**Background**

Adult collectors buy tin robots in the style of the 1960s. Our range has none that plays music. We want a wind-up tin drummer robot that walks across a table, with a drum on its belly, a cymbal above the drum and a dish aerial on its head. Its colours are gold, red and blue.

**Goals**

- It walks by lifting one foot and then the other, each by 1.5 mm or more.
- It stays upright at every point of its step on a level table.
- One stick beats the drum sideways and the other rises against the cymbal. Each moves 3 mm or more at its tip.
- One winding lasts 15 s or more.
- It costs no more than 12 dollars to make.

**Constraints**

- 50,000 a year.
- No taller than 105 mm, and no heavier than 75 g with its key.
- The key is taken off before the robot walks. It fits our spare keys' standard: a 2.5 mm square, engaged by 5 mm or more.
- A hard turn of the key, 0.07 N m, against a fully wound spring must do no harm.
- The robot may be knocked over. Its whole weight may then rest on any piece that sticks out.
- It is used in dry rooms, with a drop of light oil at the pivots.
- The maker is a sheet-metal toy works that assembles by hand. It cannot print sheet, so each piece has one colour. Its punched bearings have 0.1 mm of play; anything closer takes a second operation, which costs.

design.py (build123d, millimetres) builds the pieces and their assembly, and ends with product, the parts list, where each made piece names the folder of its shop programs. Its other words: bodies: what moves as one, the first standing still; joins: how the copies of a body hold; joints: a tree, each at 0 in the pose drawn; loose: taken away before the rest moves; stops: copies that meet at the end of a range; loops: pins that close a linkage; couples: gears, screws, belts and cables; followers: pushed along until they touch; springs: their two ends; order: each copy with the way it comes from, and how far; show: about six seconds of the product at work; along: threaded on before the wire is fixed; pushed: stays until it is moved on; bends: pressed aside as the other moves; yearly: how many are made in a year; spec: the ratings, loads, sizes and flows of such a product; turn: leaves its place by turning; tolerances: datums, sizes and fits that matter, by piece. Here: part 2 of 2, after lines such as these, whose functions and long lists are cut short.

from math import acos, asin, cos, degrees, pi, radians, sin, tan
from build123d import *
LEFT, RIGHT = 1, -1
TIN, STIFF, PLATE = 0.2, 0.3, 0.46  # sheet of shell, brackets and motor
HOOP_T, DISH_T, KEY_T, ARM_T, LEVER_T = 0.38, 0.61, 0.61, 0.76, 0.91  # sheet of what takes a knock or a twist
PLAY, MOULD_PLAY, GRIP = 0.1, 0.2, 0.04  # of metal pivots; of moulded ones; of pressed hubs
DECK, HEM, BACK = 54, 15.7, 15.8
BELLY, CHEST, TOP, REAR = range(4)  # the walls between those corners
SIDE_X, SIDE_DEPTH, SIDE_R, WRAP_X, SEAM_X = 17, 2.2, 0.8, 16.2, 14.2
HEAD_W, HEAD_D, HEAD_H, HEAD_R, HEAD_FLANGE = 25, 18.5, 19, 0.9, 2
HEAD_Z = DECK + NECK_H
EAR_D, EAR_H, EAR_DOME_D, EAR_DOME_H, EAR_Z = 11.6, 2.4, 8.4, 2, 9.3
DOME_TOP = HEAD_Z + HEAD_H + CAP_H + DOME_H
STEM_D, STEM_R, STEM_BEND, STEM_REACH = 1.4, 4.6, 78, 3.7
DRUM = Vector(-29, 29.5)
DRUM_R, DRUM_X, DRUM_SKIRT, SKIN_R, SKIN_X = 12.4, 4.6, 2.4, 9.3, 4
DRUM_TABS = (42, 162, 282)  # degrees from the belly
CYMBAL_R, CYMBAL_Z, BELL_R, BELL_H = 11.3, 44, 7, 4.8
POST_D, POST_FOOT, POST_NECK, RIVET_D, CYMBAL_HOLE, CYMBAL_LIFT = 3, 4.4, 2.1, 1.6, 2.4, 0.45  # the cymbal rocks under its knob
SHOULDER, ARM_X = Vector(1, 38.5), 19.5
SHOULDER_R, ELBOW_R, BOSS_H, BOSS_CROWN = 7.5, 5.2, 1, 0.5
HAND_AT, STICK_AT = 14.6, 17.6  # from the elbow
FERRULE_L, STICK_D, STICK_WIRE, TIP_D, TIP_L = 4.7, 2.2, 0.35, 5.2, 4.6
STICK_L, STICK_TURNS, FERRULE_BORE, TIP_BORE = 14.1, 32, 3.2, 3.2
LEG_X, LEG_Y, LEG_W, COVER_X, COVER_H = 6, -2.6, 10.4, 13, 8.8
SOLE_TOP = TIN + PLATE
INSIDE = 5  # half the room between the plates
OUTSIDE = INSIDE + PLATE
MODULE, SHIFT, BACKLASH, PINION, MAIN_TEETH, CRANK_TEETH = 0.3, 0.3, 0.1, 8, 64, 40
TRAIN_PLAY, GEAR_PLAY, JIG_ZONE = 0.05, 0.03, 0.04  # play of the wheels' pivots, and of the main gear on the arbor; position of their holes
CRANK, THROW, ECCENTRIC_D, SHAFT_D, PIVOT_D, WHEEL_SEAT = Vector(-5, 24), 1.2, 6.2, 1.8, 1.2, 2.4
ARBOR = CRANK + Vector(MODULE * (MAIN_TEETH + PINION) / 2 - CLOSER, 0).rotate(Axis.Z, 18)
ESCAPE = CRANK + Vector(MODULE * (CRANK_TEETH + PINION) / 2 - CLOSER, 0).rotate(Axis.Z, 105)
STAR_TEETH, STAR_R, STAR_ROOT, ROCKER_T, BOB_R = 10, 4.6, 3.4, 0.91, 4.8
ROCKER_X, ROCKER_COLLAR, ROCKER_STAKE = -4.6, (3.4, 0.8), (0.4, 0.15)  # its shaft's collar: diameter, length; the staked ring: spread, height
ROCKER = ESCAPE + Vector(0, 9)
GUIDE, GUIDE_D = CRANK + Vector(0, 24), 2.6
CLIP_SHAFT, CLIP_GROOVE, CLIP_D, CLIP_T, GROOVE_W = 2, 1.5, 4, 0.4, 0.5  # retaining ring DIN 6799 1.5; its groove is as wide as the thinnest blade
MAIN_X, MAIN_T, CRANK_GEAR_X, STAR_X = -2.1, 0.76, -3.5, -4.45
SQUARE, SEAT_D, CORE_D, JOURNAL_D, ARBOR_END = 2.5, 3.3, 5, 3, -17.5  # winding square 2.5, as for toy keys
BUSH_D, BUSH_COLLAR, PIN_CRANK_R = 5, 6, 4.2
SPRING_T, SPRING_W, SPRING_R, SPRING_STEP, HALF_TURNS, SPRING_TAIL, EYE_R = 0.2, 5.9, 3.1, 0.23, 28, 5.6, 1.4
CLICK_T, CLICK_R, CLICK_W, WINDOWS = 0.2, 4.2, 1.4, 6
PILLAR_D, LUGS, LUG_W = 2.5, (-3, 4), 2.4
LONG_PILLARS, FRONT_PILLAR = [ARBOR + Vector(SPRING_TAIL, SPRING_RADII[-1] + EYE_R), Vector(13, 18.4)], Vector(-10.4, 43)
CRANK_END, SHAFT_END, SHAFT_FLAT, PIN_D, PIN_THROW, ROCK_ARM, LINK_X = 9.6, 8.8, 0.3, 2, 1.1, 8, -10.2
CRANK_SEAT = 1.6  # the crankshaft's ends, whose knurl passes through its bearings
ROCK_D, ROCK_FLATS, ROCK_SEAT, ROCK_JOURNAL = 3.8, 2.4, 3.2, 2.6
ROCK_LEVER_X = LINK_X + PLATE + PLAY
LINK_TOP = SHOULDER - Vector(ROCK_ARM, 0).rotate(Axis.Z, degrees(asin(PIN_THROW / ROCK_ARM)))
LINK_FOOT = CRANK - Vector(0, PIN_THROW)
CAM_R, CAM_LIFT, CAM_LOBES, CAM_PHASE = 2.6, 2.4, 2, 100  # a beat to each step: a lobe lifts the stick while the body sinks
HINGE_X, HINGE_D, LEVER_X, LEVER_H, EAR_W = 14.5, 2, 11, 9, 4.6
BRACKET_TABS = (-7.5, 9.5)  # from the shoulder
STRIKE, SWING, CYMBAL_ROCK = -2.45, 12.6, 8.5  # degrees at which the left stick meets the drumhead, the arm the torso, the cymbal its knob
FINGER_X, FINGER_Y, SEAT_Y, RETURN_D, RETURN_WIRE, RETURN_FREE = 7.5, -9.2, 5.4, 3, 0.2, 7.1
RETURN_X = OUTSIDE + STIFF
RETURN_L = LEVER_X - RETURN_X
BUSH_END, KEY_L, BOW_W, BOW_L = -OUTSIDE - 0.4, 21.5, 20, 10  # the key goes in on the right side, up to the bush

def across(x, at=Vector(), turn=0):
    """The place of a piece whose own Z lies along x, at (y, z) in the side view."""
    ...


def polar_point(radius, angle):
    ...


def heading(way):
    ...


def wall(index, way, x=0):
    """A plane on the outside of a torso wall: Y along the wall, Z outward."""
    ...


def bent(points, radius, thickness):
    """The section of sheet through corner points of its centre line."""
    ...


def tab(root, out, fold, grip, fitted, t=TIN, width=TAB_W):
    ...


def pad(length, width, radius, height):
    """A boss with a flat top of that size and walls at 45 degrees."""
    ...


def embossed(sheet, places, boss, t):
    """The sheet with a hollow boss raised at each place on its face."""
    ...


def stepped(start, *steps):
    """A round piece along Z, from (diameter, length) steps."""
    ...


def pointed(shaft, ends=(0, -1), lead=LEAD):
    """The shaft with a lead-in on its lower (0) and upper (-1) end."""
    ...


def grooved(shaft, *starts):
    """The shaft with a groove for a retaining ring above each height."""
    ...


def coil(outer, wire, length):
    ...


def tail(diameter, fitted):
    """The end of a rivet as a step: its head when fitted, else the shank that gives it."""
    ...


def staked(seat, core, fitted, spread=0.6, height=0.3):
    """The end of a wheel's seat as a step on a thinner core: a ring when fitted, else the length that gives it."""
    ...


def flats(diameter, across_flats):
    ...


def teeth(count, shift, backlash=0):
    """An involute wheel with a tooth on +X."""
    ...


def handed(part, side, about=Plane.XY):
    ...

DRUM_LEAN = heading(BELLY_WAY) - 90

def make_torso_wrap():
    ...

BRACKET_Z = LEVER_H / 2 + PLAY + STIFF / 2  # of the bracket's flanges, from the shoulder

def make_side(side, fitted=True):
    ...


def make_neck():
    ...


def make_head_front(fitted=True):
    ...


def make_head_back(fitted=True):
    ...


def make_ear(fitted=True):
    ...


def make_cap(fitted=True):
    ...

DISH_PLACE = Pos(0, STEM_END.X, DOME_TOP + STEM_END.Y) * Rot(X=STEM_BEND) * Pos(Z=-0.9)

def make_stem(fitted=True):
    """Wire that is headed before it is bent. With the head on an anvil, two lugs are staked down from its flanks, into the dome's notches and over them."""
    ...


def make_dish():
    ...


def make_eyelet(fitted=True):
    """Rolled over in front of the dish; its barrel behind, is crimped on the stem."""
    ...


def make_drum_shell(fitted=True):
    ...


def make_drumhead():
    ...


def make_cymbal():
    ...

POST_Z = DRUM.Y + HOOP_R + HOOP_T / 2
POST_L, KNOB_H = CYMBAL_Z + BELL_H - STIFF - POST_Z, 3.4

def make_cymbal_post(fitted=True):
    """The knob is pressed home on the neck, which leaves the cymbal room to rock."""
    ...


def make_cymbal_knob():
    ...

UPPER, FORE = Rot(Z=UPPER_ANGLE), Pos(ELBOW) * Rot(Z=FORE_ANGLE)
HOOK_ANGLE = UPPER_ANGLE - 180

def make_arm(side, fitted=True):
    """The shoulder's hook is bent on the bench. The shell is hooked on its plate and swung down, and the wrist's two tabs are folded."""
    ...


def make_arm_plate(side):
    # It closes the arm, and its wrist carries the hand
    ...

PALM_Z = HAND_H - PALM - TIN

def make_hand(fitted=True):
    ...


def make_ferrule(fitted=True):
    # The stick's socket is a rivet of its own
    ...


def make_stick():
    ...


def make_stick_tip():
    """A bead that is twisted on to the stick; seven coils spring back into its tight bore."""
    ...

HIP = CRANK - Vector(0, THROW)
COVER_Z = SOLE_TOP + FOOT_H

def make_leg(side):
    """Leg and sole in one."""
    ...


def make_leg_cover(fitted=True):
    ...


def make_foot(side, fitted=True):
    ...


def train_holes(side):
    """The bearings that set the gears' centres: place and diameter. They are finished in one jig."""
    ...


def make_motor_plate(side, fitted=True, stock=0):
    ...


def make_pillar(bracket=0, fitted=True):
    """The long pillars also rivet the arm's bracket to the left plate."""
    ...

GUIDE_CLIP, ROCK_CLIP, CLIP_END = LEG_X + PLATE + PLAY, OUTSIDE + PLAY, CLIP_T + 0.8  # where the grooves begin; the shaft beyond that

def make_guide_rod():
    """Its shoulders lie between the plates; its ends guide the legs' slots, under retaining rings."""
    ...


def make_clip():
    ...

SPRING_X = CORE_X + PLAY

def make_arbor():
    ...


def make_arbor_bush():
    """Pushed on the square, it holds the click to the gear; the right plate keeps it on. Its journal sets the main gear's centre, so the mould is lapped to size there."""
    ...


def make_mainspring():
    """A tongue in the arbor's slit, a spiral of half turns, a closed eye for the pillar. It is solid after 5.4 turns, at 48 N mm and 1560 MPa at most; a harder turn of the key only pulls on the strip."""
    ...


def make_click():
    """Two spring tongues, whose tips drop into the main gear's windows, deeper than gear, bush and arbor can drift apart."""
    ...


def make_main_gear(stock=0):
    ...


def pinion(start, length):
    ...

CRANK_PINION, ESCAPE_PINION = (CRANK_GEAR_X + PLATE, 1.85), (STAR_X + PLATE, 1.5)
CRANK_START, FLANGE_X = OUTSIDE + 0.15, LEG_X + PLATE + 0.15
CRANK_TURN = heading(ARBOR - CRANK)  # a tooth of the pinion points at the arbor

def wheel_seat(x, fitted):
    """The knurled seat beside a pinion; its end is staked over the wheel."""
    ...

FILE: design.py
def d_section(grow=0):
    with BuildSketch() as section:
        Circle((CRANK_SEAT + grow) / 2)
        split(bisect_by=Plane.YZ.offset((CRANK_SEAT + grow) / 2 - SHAFT_FLAT), keep=Keep.BOTTOM)
    return section.sketch


def crankshaft_plain():
    end = (CRANK_SEAT, SHAFT_END - CRANK_START)
    return pointed(stepped(-SHAFT_END, end, (SHAFT_D, 2 * CRANK_START), end))

def make_crankshaft(fitted=True):
    """One flat on each end sets the cranks half a turn apart; a knurl keeps them on, and their bores bottom on its ends."""
    with BuildPart() as part:
        add(crankshaft_plain())
        with BuildSketch(Plane.XY.offset(CRANK_START), Plane.XY.offset(-SHAFT_END)):
            Circle(SHAFT_D)
            add(d_section(), mode=Mode.SUBTRACT)
        extrude(amount=SHAFT_END - CRANK_START, mode=Mode.SUBTRACT)
        add(wheel_seat(CRANK_GEAR_X, fitted))
        add(pinion(*CRANK_PINION))
    return part.part


def make_crank_gear():
    with BuildPart() as part:
        with BuildSketch():
            add(teeth(CRANK_TEETH, -SHIFT, BACKLASH))
            Circle((WHEEL_SEAT - GRIP) / 2, mode=Mode.SUBTRACT)
        extrude(amount=PLATE)
    return part.part


def pivot_shaft():
    pivot = (PIVOT_D, PLATE + PLAY + 0.3)
    return pointed(stepped(-OUTSIDE - 0.3, pivot, (SHAFT_D, 2 * (INSIDE - PLAY)), pivot))


def make_rocker_shaft(fitted=True):
    """The rocker is pressed on a knurled seat up to a collar, and the seat's end is staked over it."""
    ring = staked(WHEEL_SEAT, SHAFT_D, fitted, *ROCKER_STAKE)
    with BuildPart() as part:
        add(pivot_shaft())
        add(stepped(ROCKER_X - ring[1], ring, (WHEEL_SEAT, ROCKER_T), ROCKER_COLLAR))
    return part.part


def make_escape_shaft(fitted=True):
    with BuildPart() as part:
        add(pivot_shaft())
        add(wheel_seat(STAR_X, fitted))
        add(pinion(*ESCAPE_PINION))
    return part.part


def make_escape_wheel():
    with BuildPart() as part:
        with BuildSketch() as star:
            Polygon([polar_point(STAR_ROOT if k % 2 else STAR_R, 90 + 180 * k / STAR_TEETH) for k in range(2 * STAR_TEETH)])
            fillet(star.vertices(), 0.25)
            Circle((WHEEL_SEAT - GRIP) / 2, mode=Mode.SUBTRACT)
        extrude(amount=PLATE)
    return part.part


def make_rocker():
    """An anchor whose two pallets span three and a half teeth. Its weight is a ring that swings clear round the guide rod."""
    on_wheel = [ESCAPE - ROCKER + polar_point(r, angle) for r, angle in ((5.1, 60), (5.3, 39), (4, 27), (5.4, 15))]
    half = [*on_wheel, Vector(5.8, -6), Vector(5.8, -2.5), Vector(2, 1.6)]
    with BuildPart() as part:
        with BuildSketch() as anchor:
            Polygon(*half, *[(-p.X, p.Y) for p in half[::-1]], (0, -3.6))
            fillet(anchor.vertices(), 0.25)
            SlotCenterPoint((GUIDE - ROCKER) / 2, GUIDE - ROCKER, 4.6)
            with Locations(GUIDE - ROCKER):
                Circle(BOB_R)
                Circle(GUIDE_D / 2 + 1.1, mode=Mode.SUBTRACT)
            Circle((WHEEL_SEAT - GRIP) / 2, mode=Mode.SUBTRACT)
        extrude(amount=ROCKER_T)
    return part.part


def crank_bore():
    with BuildPart() as part:
        with BuildSketch(Plane.XY.offset(CRANK_START)):
            add(d_section(-GRIP), rotation=CRANK_TURN)
        extrude(amount=SHAFT_END - CRANK_START)
    return part.part


def crank(side, body):
    """The leg's eccentric, under a body that keeps the leg on."""
    with BuildPart() as part:
        with BuildSketch(Plane.XY.offset(CRANK_START)):
            with Locations((0, -side * THROW)):
                Circle(ECCENTRIC_D / 2)
        extrude(amount=FLANGE_X - CRANK_START)
        with BuildSketch(Plane.XY.offset(FLANGE_X)):
            add(body)
        extrude(amount=CRANK_END - FLANGE_X)
        add(crank_bore(), mode=Mode.SUBTRACT)
    return part.part


def make_cam_crank():
    span = 360 / CAM_LOBES
    with BuildSketch() as cam:
        with BuildLine():
            for k in range(CAM_LOBES):
                start = CAM_PHASE + k * span
                ThreePointArc([polar_point(CAM_R + CAM_LIFT * (1 - f), start + f * span) for f in (0, 0.5, 1)])
                Line(polar_point(CAM_R, start + span), polar_point(CAM_R + CAM_LIFT, start + span))
        make_face()
    return crank(LEFT, cam.sketch)


def make_pin_crank():
    with BuildSketch() as disc:
        Circle(PIN_CRANK_R)
    with BuildPart() as part:
        add(crank(RIGHT, disc.sketch))
        with Locations((0, -PIN_THROW)):
            add(stepped(CRANK_END, (PIN_D, 2.2)))
    return handed(part.part, RIGHT)


def bar(end, width, t, first, second):
    """A flat bar from the origin to end, with a hole in each."""
    with BuildPart() as part:
        with BuildSketch():
            SlotCenterPoint(end / 2, end, width)
            Circle(first / 2, mode=Mode.SUBTRACT)
            with Locations(end):
                Circle(second / 2, mode=Mode.SUBTRACT)
        extrude(amount=t)
    return part.part


def make_link():
    return bar(LINK_TOP - LINK_FOOT, 4.2, PLATE, PIN_D + MOULD_PLAY, PIN_D + PLAY)


def make_rock_lever():
    return bar(LINK_TOP - SHOULDER, 5.4, LEVER_T, ROCK_SEAT - GRIP, PIVOT_D + PLAY)


def make_link_pin(fitted=True):
    return stepped(-0.6, (3.2, 0.5), (PIN_D, PLATE + 0.2), (PIVOT_D, LEVER_T), tail(PIVOT_D, fitted))


def rock_shaft_plain(fitted):
    """From the arm plate's seat to the far end."""
    lever, collar, ring = ROCK_LEVER_X + LEVER_T, INSIDE - PLAY, staked(ROCK_SEAT, ROCK_JOURNAL, fitted)
    return pointed(stepped(ARM_T - ARM_X, (ROCK_D, ARM_X - ARM_T + ROCK_LEVER_X), (ROCK_SEAT, LEVER_T), ring, (ROCK_JOURNAL, collar - lever - ring[1]),
                           (CLIP_SHAFT, ROCK_CLIP + CLIP_END - collar)), [-1])


def make_rock_shaft(fitted=True):
    """The right arm's shaft, held by a shoulder and a ring at the left plate. The arm plate sits on two flats, whose end is pinched wide with pliers: no force runs down the shaft."""
    with BuildPart() as part:
        add(grooved(rock_shaft_plain(fitted), ROCK_CLIP))
        with BuildSketch(Plane.XY.offset(-ARM_X)):
            add(flats(ROCK_D, ROCK_FLATS), rotation=90)
        extrude(amount=ARM_T)
        with BuildSketch(Plane.XY.offset(-ARM_X)):
            SlotOverall(5.6, 1.6, rotation=90) if fitted else add(flats(ROCK_D, ROCK_FLATS), rotation=90)
        extrude(amount=-1.8)
    return part.part


# Bracket and lever of the left arm: drawn about the shoulder, on the middle plane

def bracket_plain(fitted):
    """The long pillars rivet it to the motor, so that the finger keeps its place at the cam; two tabs in long slots tie it to the side."""
    web, wall_x, root = OUTSIDE + STIFF / 2, SIDE_X - TIN, (2.8, 7.2)
    top, foot = (at - SHOULDER for at in LONG_PILLARS)
    with BuildPart() as part:
        with BuildSketch(Plane.XZ.offset(-root[0])):
            add(bent([(8, BRACKET_Z), (web, BRACKET_Z), (web, -BRACKET_Z), (8, -BRACKET_Z)], 1.5 * STIFF, STIFF))
        extrude(amount=root[0] - root[1])
        with BuildSketch(Plane.YZ.offset(OUTSIDE)):
            SlotCenterPoint((top + foot) / 2, top, 4.4)
            with Locations((root[0], 0)):
                Rectangle(top.X - root[0], 6, align=(Align.MIN, Align.CENTER))
            with Locations(top, foot):
                Circle((RIVET_D + PLAY) / 2, mode=Mode.SUBTRACT)
        extrude(amount=STIFF)
        with BuildSketch(Plane.XY.offset(BRACKET_Z), Plane.XY.offset(-BRACKET_Z)):
            Polygon((8, root[0]), (12, -2.6), (wall_x, -2.6), (wall_x, root[1]), (8, root[1]))
        with BuildSketch(Plane.XY.offset(BRACKET_Z)):
            with Locations((wall_x, sum(BRACKET_TABS) / 2)):
                Rectangle(3, BRACKET_TABS[1] - BRACKET_TABS[0] + 4, align=(Align.MAX, Align.CENTER))
        extrude(amount=STIFF / 2, both=True)
        for y in BRACKET_TABS:
            add(tab((wall_x, y, BRACKET_Z), (1, 0, 0), (0, 0, -1), TIN, fitted, STIFF))
        with Locations((HINGE_X, 0)):
            add(stepped(-LEVER_H, (PIVOT_D + PLAY / 2, LEVER_H), (HINGE_D + PLAY / 2, LEVER_H)), mode=Mode.SUBTRACT)
    return part.part


SEAT = (1, 1, 0.5, 0.6)  # the pips that seat the return spring
BRACKET_SEAT, LEVER_SEAT = Plane((RETURN_X, SEAT_Y, 0), z_dir=(1, 0, 0)), Plane((LEVER_X, SEAT_Y, 0), z_dir=(-1, 0, 0))


def make_arm_bracket(fitted=True):
    return embossed(bracket_plain(fitted), [BRACKET_SEAT], pad(*SEAT), STIFF)


def lever_plain(fitted):
    web, ear, end = LEVER_X + PLATE / 2, (LEVER_H - PLATE) / 2, ARM_X - ARM_T
    finger_y, finger_z, front = FINGER_Y - PLATE / 2 - SHOULDER.X, CRANK.Y - SHOULDER.Y - 0.2, FINGER_Y + 1.5 - SHOULDER.X
    with BuildPart() as part:
        with BuildSketch(Plane.XZ):
            add(bent([(end, ear), (web, ear), (web, -ear), (end, -ear)], 1.5 * PLATE, PLATE))
        extrude(amount=EAR_W / 2, both=True)
        with BuildSketch(Plane.YZ.offset(LEVER_X)):
            Polygon((SEAT_Y + 2.5, -2.8), (SEAT_Y + 2.5, 2.8), (-7, 2.8), (front, finger_z + 2.5), (front, finger_z), (-5.5, finger_z), (-3.2, -2.8))
        extrude(amount=PLATE)
        with BuildSketch(Plane.XY.offset(finger_z)):
            add(bent([(web, front), (web, finger_y), (FINGER_X, finger_y)], 1.5 * PLATE, PLATE))
        extrude(amount=2.5)
        for way in (-1, 1):
            add(tab((end, 0, way * ear), (1, 0, 0), (0, 0, -way), ARM_T, fitted, PLATE, LUG_W))
        with Locations((HINGE_X, 0)):
            Hole((HINGE_D + PLAY) / 2)
    return part.part


def make_arm_lever(fitted=True):
    return embossed(lever_plain(fitted), [LEVER_SEAT], pad(*SEAT), PLATE)


def make_hinge_pin(fitted=True):
    """A shoulder rivet: it stands on the bracket's lower flange, and only its thin tail is upset."""
    end, half = tail(PIVOT_D, fitted), BRACKET_Z + STIFF / 2
    return stepped(-half - end[1], end, (PIVOT_D, STIFF), (HINGE_D, 2 * half - STIFF), (3.2, 0.6))


def make_return_spring():
    return coil(RETURN_D, RETURN_WIRE, RETURN_L)


def make_key():
    """A channel whose walls turn in to a socket for the 2.5 square, and out to two wings."""
    half = (SQUARE + PLAY + KEY_T) / 2
    rim = half - 1.5 * KEY_T
    flange = lambda way, reach: bent([(way * half, rim), (way * half, half), (way * reach, half)], KEY_T, KEY_T)
    with BuildPart() as part:
        with BuildSketch(Plane.XY.offset(-KEY_L)):
            add([flange(way, BOW_W / 2) for way in (-1, 1)])
        extrude(amount=-BOW_L)
        with BuildSketch(Plane.XZ):
            with Locations((0, -KEY_L - BOW_L / 2)):
                SlotOverall(BOW_W, BOW_L)
                with GridLocations(BOW_W - BOW_L + 1, 0, 2, 1):
                    Circle(2, mode=Mode.SUBTRACT)
        extrude(amount=2 * half, both=True, mode=Mode.INTERSECT)
        with BuildSketch():
            add(bent([(-half, rim), (-half, -half), (half, -half), (half, rim)], KEY_T, KEY_T))
        extrude(amount=-KEY_L - BOW_L)
        with BuildSketch():
            add([flange(way, 0.05) for way in (-1, 1)])
        extrude(amount=1 - KEY_L)
    return part.part


def arm_place(side):
    return across(side * ARM_X, SHOULDER)


def on_forearm(side, along, height):
    """A place on the forearm's centre line, its Z pointing outward."""
    return arm_place(side) * FORE * Pos(along, 0, side * height) * Rot(X=90 - 90 * side)


if __name__ == "__main__":
    SIDES = (LEFT, RIGHT)
    head, hinge, lifted = Pos(Z=HEAD_Z), Pos(0, *tuple(SHOULDER)[:2]), Pos(Z=2 * THROW)

    drum_turn = DRUM_LEAN + DRUM_TABS[0]
    stick_z = PALM_Z - FERRULE_L + FERRULE_BORE - STICK_L
    escape_turn = heading(CRANK - ESCAPE)

    ear, drumhead, hand, ferrule, stick, stick_tip = make_ear(), make_drumhead(), make_hand(), make_ferrule(), make_stick(), make_stick_tip()
    leg_cover, long_pillar, clip = make_leg_cover(), make_pillar(STIFF), make_clip()
    assembly = Compound(children=[
        Location() * make_torso_wrap(),  # Torso wrap-1
        across(SIDE_X - SIDE_DEPTH) * make_side(LEFT),  # Left side-1
        across(SIDE_DEPTH - SIDE_X) * make_side(RIGHT),  # Right side-1
        Pos(Z=DECK) * make_neck(),  # Neck-1
        head * make_head_front(),  # Head front-1
        head * Rot(Z=180) * make_head_back(),  # Head back-1
        *[Rot(Z=turn) * across(HEAD_W / 2, Vector(0, HEAD_Z + EAR_Z)) * ear for turn in (0, 180)],  # Ear
        head * Pos(Z=HEAD_H) * make_cap(),  # Head cap-1
        Pos(Z=DOME_TOP) * make_stem(),  # Antenna stem-1
        DISH_PLACE * make_dish(),  # Dish-1
        DISH_PLACE * make_eyelet(),  # Eyelet-1
        across(0, DRUM, DRUM_LEAN) * make_drum_shell(),  # Drum shell-1
        *[across(side * (DRUM_X - DRUM_SKIRT), DRUM, drum_turn) * Rot(X=90 - 90 * side) * drumhead for side in SIDES],  # Drumhead
        Pos(0, DRUM.X, POST_Z) * make_cymbal_post(),  # Cymbal post-1
        Pos(0, DRUM.X, CYMBAL_Z) * make_cymbal(),  # Cymbal-1
        Pos(0, DRUM.X, CYMBAL_Z + BELL_H + CYMBAL_LIFT) * make_cymbal_knob(),  # Cymbal knob-1
        arm_place(LEFT) * make_arm(LEFT),  # Left arm-1
        arm_place(RIGHT) * make_arm(RIGHT),  # Right arm-1
        arm_place(LEFT) * Pos(Z=-ARM_T) * make_arm_plate(LEFT),  # Left arm plate-1
        arm_place(RIGHT) * make_arm_plate(RIGHT),  # Right arm plate-1
        *[on_forearm(side, HAND_AT, 0) * hand for side in SIDES],  # Hand
        *[on_forearm(side, STICK_AT, PALM_Z) * ferrule for side in SIDES],  # Ferrule
        *[on_forearm(side, STICK_AT, stick_z) * stick for side in SIDES],  # Stick
        *[on_forearm(side, STICK_AT, stick_z + TIP_BORE) * stick_tip for side in SIDES],  # Stick tip
        Location() * make_leg(LEFT),  # Left leg-1
        lifted * make_leg(RIGHT),  # Right leg-1
        Pos(Z=SOLE_TOP) * make_foot(LEFT),  # Left foot-1
        lifted * Pos(Z=SOLE_TOP) * make_foot(RIGHT),  # Right foot-1
        Pos(0, LEG_Y, COVER_Z) * leg_cover,  # Leg cover-1
        lifted * Pos(0, LEG_Y, COVER_Z) * Rot(Z=180) * leg_cover,  # Leg cover-2
        across(INSIDE) * make_motor_plate(LEFT),  # Left motor plate-1
        across(-OUTSIDE) * make_motor_plate(RIGHT),  # Right motor plate-1
        across(0, FRONT_PILLAR) * make_pillar(),  # Pillar-1
        *[across(0, at) * long_pillar for at in LONG_PILLARS],  # Long pillar
        across(0, GUIDE) * make_guide_rod(),  # Guide rod-1
        *[across(x, at, -90) * clip for x, at in ((GUIDE_CLIP, GUIDE), (-GUIDE_CLIP - CLIP_T, GUIDE), (ROCK_CLIP, SHOULDER))],  # Retaining ring
        across(0, ARBOR) * make_arbor(),  # Arbor-1
        across(0, ARBOR) * make_arbor_bush(),  # Arbor bush-1
        across(SPRING_X, ARBOR) * make_mainspring(),  # Mainspring-1
        across(MAIN_X - CLICK_T, ARBOR) * make_click(),  # Click spring-1
        across(MAIN_X, ARBOR) * make_main_gear(),  # Main gear-1
        across(0, CRANK, CRANK_TURN) * make_crankshaft(),  # Crankshaft-1
        across(CRANK_GEAR_X, CRANK, escape_turn + 180 + 180 / CRANK_TEETH) * make_crank_gear(),  # Crank gear-1
        across(0, CRANK) * make_cam_crank(),  # Cam crank-1
        across(0, CRANK) * make_pin_crank(),  # Pin crank-1
        across(0, ESCAPE, escape_turn) * make_escape_shaft(),  # Escape shaft-1
        across(STAR_X, ESCAPE) * make_escape_wheel(),  # Escape wheel-1
        across(0, ROCKER) * make_rocker_shaft(),  # Rocker shaft-1
        across(ROCKER_X, ROCKER) * make_rocker(),  # Rocker-1
        across(0, SHOULDER) * make_rock_shaft(),  # Rock shaft-1
        across(ROCK_LEVER_X, SHOULDER) * make_rock_lever(),  # Rock lever-1
        across(LINK_X, LINK_FOOT) * make_link(),  # Link-1
        across(LINK_X, LINK_TOP) * make_link_pin(),  # Link pin-1
        hinge * make_arm_bracket(),  # Arm bracket-1
        hinge * make_arm_lever(),  # Arm lever-1
        hinge * Pos(X=HINGE_X) * make_hinge_pin(),  # Hinge pin-1
        across(RETURN_X, SHOULDER + Vector(SEAT_Y, 0)) * make_return_spring(),  # Return spring-1
        across(BUSH_END, ARBOR) * make_key(),  # Key-1
    ])

GOLD, RED, BLUE, BRIGHT = "#c4ae30 paint", "#d8141c paint", "#35339c paint", "nickel"
SHEET, WIRE, BRASS, SPRING, ACETAL = "steel DC01", "cold-heading steel C10C", "brass C260", "spring steel", "acetal (POM)"
X, Y, Z, NX, NZ = [1, 0, 0], [0, 1, 0], [0, 0, 1], [-1, 0, 0], [0, 0, -1]


def made(material, finish, *names, **more):
    return {name: {"folder": name.lower().replace(" ", "_"), "material": material, "finish": finish, **more} for name in names}


def hinge_x(name, on, moves, x, at, **more):
    return {"name": name, "type": "hinge", "on": on, "moves": moves, "at": [x, at.X, at.Y], "axis": X, **more}


def put(copies, way=None, travel=25):
    return {"put": copies.split(", "), **({"from": list(way), "travel": travel} if way else {})}


def group(name, *steps):
    return {"group": name, "steps": list(steps)}


def hand_steps(k, into):
    return group(f"hand {k}", put(f"Hand-{k}"), put(f"Ferrule-{k}", into), put(f"Stick-{k}", into), put(f"Stick tip-{k}", into))


def leg_steps(name, k, out):
    return group(f"{name} leg", put(f"{name} leg-1"), {"put": [f"{name} foot-1"], "path": [[0, 0, 2.5], [20 * out[0], 0, 0]]}, put(f"Leg cover-{k}", out))


def hook_on(name, side):
    """The shell leaves by tilting about its hook, then slides off it."""
    rim, off = SHOULDER + polar_point(SHOULDER_R, HOOK_ANGLE), polar_point(1, HOOK_ANGLE)
    return {"put": [f"{name} arm-1"], "turn": {"at": [side * ARM_X, rim.X, rim.Y], "axis": [0, -off.Y, off.X], "angle": side * 6},
            "path": [[0, 1.6 * off.X, 1.6 * off.Y], [side * 25, 0, 0]]}


def plate_limits(side):
    """The jig holds the train's bearings to each other, from the crankshaft's."""
    arbor, crank_hole, escape = ([at.X, at.Y, PLATE / 2] for at, _ in train_holes(side))
    return {"datums": [[0, DECK / 2, PLATE if side == LEFT else 0], crank_hole, arbor],
            "features": [{"at": at, "size": size, "position": JIG_ZONE} for at, size in ((arbor, "H7"), (crank_hole, "H10"), (escape, "H10"))]}


DISH_WAY = DISH_PLACE.z_axis.direction
BELLY_OUT = wall(BELLY, 0).z_dir
product = {
    "name": "Wind-up tin drummer robot",
    "yearly": 50000,
    "pieces": {
        **made(SHEET, GOLD, "Torso wrap", "Left arm plate", "Right arm plate"),
        **made(SHEET, GOLD, "Left side", "Right side", "Left arm", "Right arm", "Leg cover", set=True),
        **made(SHEET, GOLD, "Head front", "Head back", set=True),
        **made(SHEET, RED, "Neck", "Drumhead"),
        **made(SHEET, RED, "Hand", "Ear", "Head cap", "Left foot", "Right foot", set=True),
        **made(SHEET, BLUE, "Drum shell", set=True),
        **made(SHEET, BRIGHT, "Dish", "Cymbal", "Key"),
        **made(SHEET, "zinc steel", "Left leg", "Right leg", "Rocker", "Rock lever", "Link"),
        **made(SHEET, "zinc steel", "Left motor plate", "Right motor plate", "Arm bracket", "Arm lever", set=True),
        **made(WIRE, "zinc steel", "Arbor"),
        **made(WIRE, BRIGHT, "Antenna stem", set=True),
        **made(WIRE, "zinc steel", "Pillar", "Long pillar", "Crankshaft", "Escape shaft", "Rocker shaft", "Rock shaft", "Hinge pin", set=True),
        **made(WIRE, BLUE, "Ferrule", set=True),
        **made(BRASS, "brass", "Cymbal knob", "Stick tip", "Guide rod", "Main gear", "Crank gear", "Escape wheel"),
        **made(BRASS, "brass", "Eyelet", "Cymbal post", "Link pin", set=True),
        **made(SPRING, "steel", "Stick", "Return spring"),
        **made(SPRING, "steel", "Mainspring", "Click spring", flexible=True),
        **made(ACETAL, "white plastic", "Arbor bush", "Cam crank", "Pin crank"),
        "Retaining ring": {"bought": "DIN6799 1.5"},
    },
    "bodies": {
        "frame": [],
        "main gear": ["Main gear-1"],
        "arbor": ["Arbor-1", "Arbor bush-1", "Click spring-1"],
        "key": ["Key-1"],
        "crank": ["Crankshaft-1", "Crank gear-1", "Cam crank-1", "Pin crank-1"],
        "escape": ["Escape shaft-1", "Escape wheel-1"],
        "rocker": ["Rocker shaft-1", "Rocker-1"],
        "left leg": ["Left leg-1", "Left foot-1", "Leg cover-1"],
        "right leg": ["Right leg-1", "Right foot-1", "Leg cover-2"],
        "link": ["Link-1"],
        "cymbal": ["Cymbal-1"],
        "left arm": ["Arm lever-1", "Left arm plate-1", "Left arm-1", "Hand-1", "Ferrule-1", "Stick-1", "Stick tip-1"],
        "right arm": ["Rock shaft-1", "Rock lever-1", "Link pin-1", "Retaining ring-3", "Right arm plate-1", "Right arm-1", "Hand-2", "Ferrule-2", "Stick-2", "Stick tip-2"],
    },
    "joins": [
        *([f"{name}-1", "Torso wrap-1", "stake"] for name in ("Left side", "Right side", "Drum shell", "Left motor plate", "Right motor plate")),
        *([f"{name}-1", "Neck-1", "stake"] for name in ("Head front", "Head back", "Left motor plate", "Right motor plate")),
        *([pillar, f"{side} motor plate-1", "stake"] for pillar in ("Pillar-1", "Long pillar-1", "Long pillar-2") for side in ("Left", "Right")),
        *([a, b, "stake"] for a, b in (
            ("Head front-1", "Head back-1"), ("Ear-1", "Head front-1"), ("Ear-2", "Head front-1"), ("Head cap-1", "Head front-1"), ("Head cap-1", "Head back-1"),
            ("Antenna stem-1", "Head cap-1"), ("Eyelet-1", "Dish-1"), ("Drum shell-1", "Drumhead-1"), ("Drum shell-1", "Drumhead-2"), ("Cymbal post-1", "Drum shell-1"),
            ("Long pillar-1", "Arm bracket-1"), ("Long pillar-2", "Arm bracket-1"),
            ("Arm bracket-1", "Left side-1"), ("Hinge pin-1", "Arm bracket-1"), ("Arm lever-1", "Left arm plate-1"), ("Rock shaft-1", "Right arm plate-1"), ("Link pin-1", "Rock lever-1"),
            ("Rock shaft-1", "Rock lever-1"), ("Crankshaft-1", "Crank gear-1"), ("Escape shaft-1", "Escape wheel-1"), ("Rocker shaft-1", "Rocker-1"))),
        *(join for k, side in ((1, "Left"), (2, "Right")) for join in (
            [f"{side} arm-1", f"{side} arm plate-1", "stake"], [f"Ferrule-{k}", f"Hand-{k}", "stake"], [f"Hand-{k}", f"{side} arm plate-1", "stake"],
            [f"Stick-{k}", f"Ferrule-{k}", "crimp"], [f"Stick tip-{k}", f"Stick-{k}", "press"],
            [f"{side} foot-1", f"{side} leg-1", "stake"], [f"Leg cover-{k}", f"{side} leg-1", "stake"])),
        ["Eyelet-1", "Antenna stem-1", "crimp"],
        *([f"{a}-1", f"{b}-1", "press"] for a, b in (
            ("Cymbal knob", "Cymbal post"), ("Cam crank", "Crankshaft"), ("Pin crank", "Crankshaft"), ("Arbor bush", "Arbor"))),
    ],
    "joints": [
        hinge_x("run", "frame", "main gear", 0, ARBOR, axis=NX),  # it runs forward only, until the spring is down
        hinge_x("wind", "main gear", "arbor", 0, ARBOR),  # the click lets it turn one way only, and the spring is tight after 5.4 turns
        # The key is pulled off after winding, or stays on and turns with the arbor
        {"name": "key", "type": "slide", "on": "arbor", "moves": "key", "at": [ARBOR_END, ARBOR.X, ARBOR.Y], "axis": NX, "range": [0, 15], "loose": True},
        hinge_x("crank", "frame", "crank", 0, CRANK),
        hinge_x("escape", "frame", "escape", 0, ESCAPE),
        hinge_x("rocker", "frame", "rocker", 0, ROCKER, range=[-4.5, 4.5]),  # the wheel's teeth end its swing
        hinge_x("left hip", "crank", "left leg", LEG_X, HIP),
        hinge_x("right hip", "crank", "right leg", -LEG_X, CRANK + Vector(0, THROW)),
        hinge_x("link", "crank", "link", LINK_X, LINK_FOOT),
        hinge_x("right shoulder", "frame", "right arm", -INSIDE, SHOULDER),  # the link swings it through 16 degrees
        {"name": "left shoulder", "type": "hinge", "on": "frame", "moves": "left arm", "at": [HINGE_X, SHOULDER.X, SHOULDER.Y], "axis": Z, "range": [STRIKE, SWING]},
        # The cymbal lies loose on its post and can rock every way; this is the way the stick lifts it
        {"name": "cymbal", "type": "hinge", "on": "frame", "moves": "cymbal", "at": [POST_D / 2, DRUM.X, POST_Z + POST_L], "axis": Y, "range": [0, CYMBAL_ROCK]},
    ],
    "stops": [
        {"joint": "left shoulder", "at": STRIKE, "between": ["Stick tip-1", "Drumhead-1"]},
        {"joint": "left shoulder", "at": SWING, "between": ["Left arm plate-1", "Left side-1"]},
        {"joint": "cymbal", "at": 0, "between": ["Cymbal-1", "Cymbal post-1"]},
        {"joint": "cymbal", "at": CYMBAL_ROCK, "between": ["Cymbal-1", "Cymbal knob-1"]},
    ],
    "loops": [
        *({"between": [leg, "frame"], "type": "slot", "at": [x, GUIDE.X, GUIDE.Y], "axis": X, "along": Z} for leg, x in (("left leg", LEG_X), ("right leg", -LEG_X))),
        {"between": ["link", "right arm"], "at": [LINK_X, LINK_TOP.X, LINK_TOP.Y], "axis": X},
    ],
    "couples": [
        {"follows": "crank", "drive": "run", "ratio": MAIN_TEETH / PINION, "between": ["Crankshaft-1", "Main gear-1"]},
        {"follows": "escape", "drive": "crank", "ratio": -CRANK_TEETH / PINION, "between": ["Escape shaft-1", "Crank gear-1"]},
    ],
    "followers": [
        {"joint": "rocker", "between": ["Rocker-1", "Escape wheel-1"], "pushed": True},
        {"joint": "left shoulder", "between": ["Arm lever-1", "Cam crank-1"], "toward": -1},
        {"joint": "cymbal", "between": ["Cymbal-1", "Stick tip-2"], "toward": -1},
    ],
    "bends": [["Click spring-1", "Main gear-1"]],
    "springs": [
        {"copy": "Mainspring-1", "from": ["frame", [SPRING_X + SPRING_W / 2, LONG_PILLARS[0].X, LONG_PILLARS[0].Y + EYE_R]], "to": ["arbor", [SPRING_X + SPRING_W / 2, ARBOR.X, ARBOR.Y + 1.5]]},
        {"copy": "Return spring-1", "from": ["frame", [RETURN_X, SHOULDER.X + SEAT_Y, SHOULDER.Y]], "to": ["left arm", [LEVER_X, SHOULDER.X + SEAT_Y, SHOULDER.Y]]},
    ],
    "order": [  # tabs are folded and rivets set as soon as all that they hold is in place
        group("drum", put("Drum shell-1"), put("Cymbal post-1", Z), put("Cymbal-1", Z), put("Cymbal knob-1", Z), put("Drumhead-1", X), put("Drumhead-2", NX)),
        group("dish", put("Dish-1"), put("Eyelet-1", -DISH_WAY)),
        group("cap", put("Head cap-1"), {**put("Antenna stem-1", NZ), "turn": {"at": [0, -STEM_R, DOME_TOP], "axis": NX, "angle": STEM_BEND}}, put("@dish", DISH_WAY)),
        group("head", put("Head front-1"), put("Ear-1", X), put("Ear-2", NX), put("Head back-1", Y), put("@cap", Z)),
        group("arbor", put("Arbor-1"), put("Main gear-1", NX), put("Click spring-1", NX), put("Arbor bush-1", NX)),
        group("crank", put("Crankshaft-1"), put("Crank gear-1", NX)),
        group("escape", put("Escape shaft-1"), put("Escape wheel-1", NX)),
        group("rocker", put("Rocker shaft-1"), put("Rocker-1", NX)),
        group("link", put("Link pin-1"), put("Link-1", X), put("Rock lever-1", X), put("Rock shaft-1", NX, 35)),
        leg_steps("Left", 1, X), leg_steps("Right", 2, NX),
        group("motor", put("Right motor plate-1"), put("Pillar-1, Long pillar-1, Long pillar-2, Guide rod-1", X, 35), put("@escape", X), put("@rocker", X),
              put("@crank", X), put("@arbor", X, 35), put("Mainspring-1", X), put("Left motor plate-1", X), put("Arm bracket-1", X),
              {"put": ["@Left leg"], "path": [[4, 0, 0], [0, -45, 0]]}, put("@Right leg", NX), put("Retaining ring-1, Retaining ring-2", Z),
              put("Cam crank-1", X), put("Pin crank-1", NX), put("@link", NX, 35), put("Retaining ring-3", Z),
              put("Arm lever-1", X), put("Hinge pin-1", Z), put("Return spring-1", Y)),  # walk and beat are tried before the shell goes on
        hand_steps(1, NX), hand_steps(2, X),
        put("Torso wrap-1"), put("@drum", BELLY_OUT), put("Neck-1", Z), put("@motor", NZ, 60), put("@head", Z),
        put("Left side-1", X), put("Right side-1", NX), put("Left arm plate-1", X), put("Right arm plate-1", NX), hook_on("Left", LEFT), hook_on("Right", RIGHT),
        put("@hand 1", X), put("@hand 2", NX), put("Key-1", NX),
    ],
    "tolerances": {"Left motor plate": plate_limits(LEFT), "Right motor plate": plate_limits(RIGHT),
                   "Arbor bush": {"features": [{"at": [0, (BUSH_D - PLAY) / 2, PLATE / 2 - OUTSIDE], "size": "js11"}]}},
    "show": [{"move": {"wind": 720}, "seconds": 1.5}, {"move": {"run": 360}, "seconds": 4.5, "steady": True}],
    "spec": {"size": [None, None, 95], "grams": 60, "loads": [{"joint": "wind", "newton_metres": 0.07}]},
}
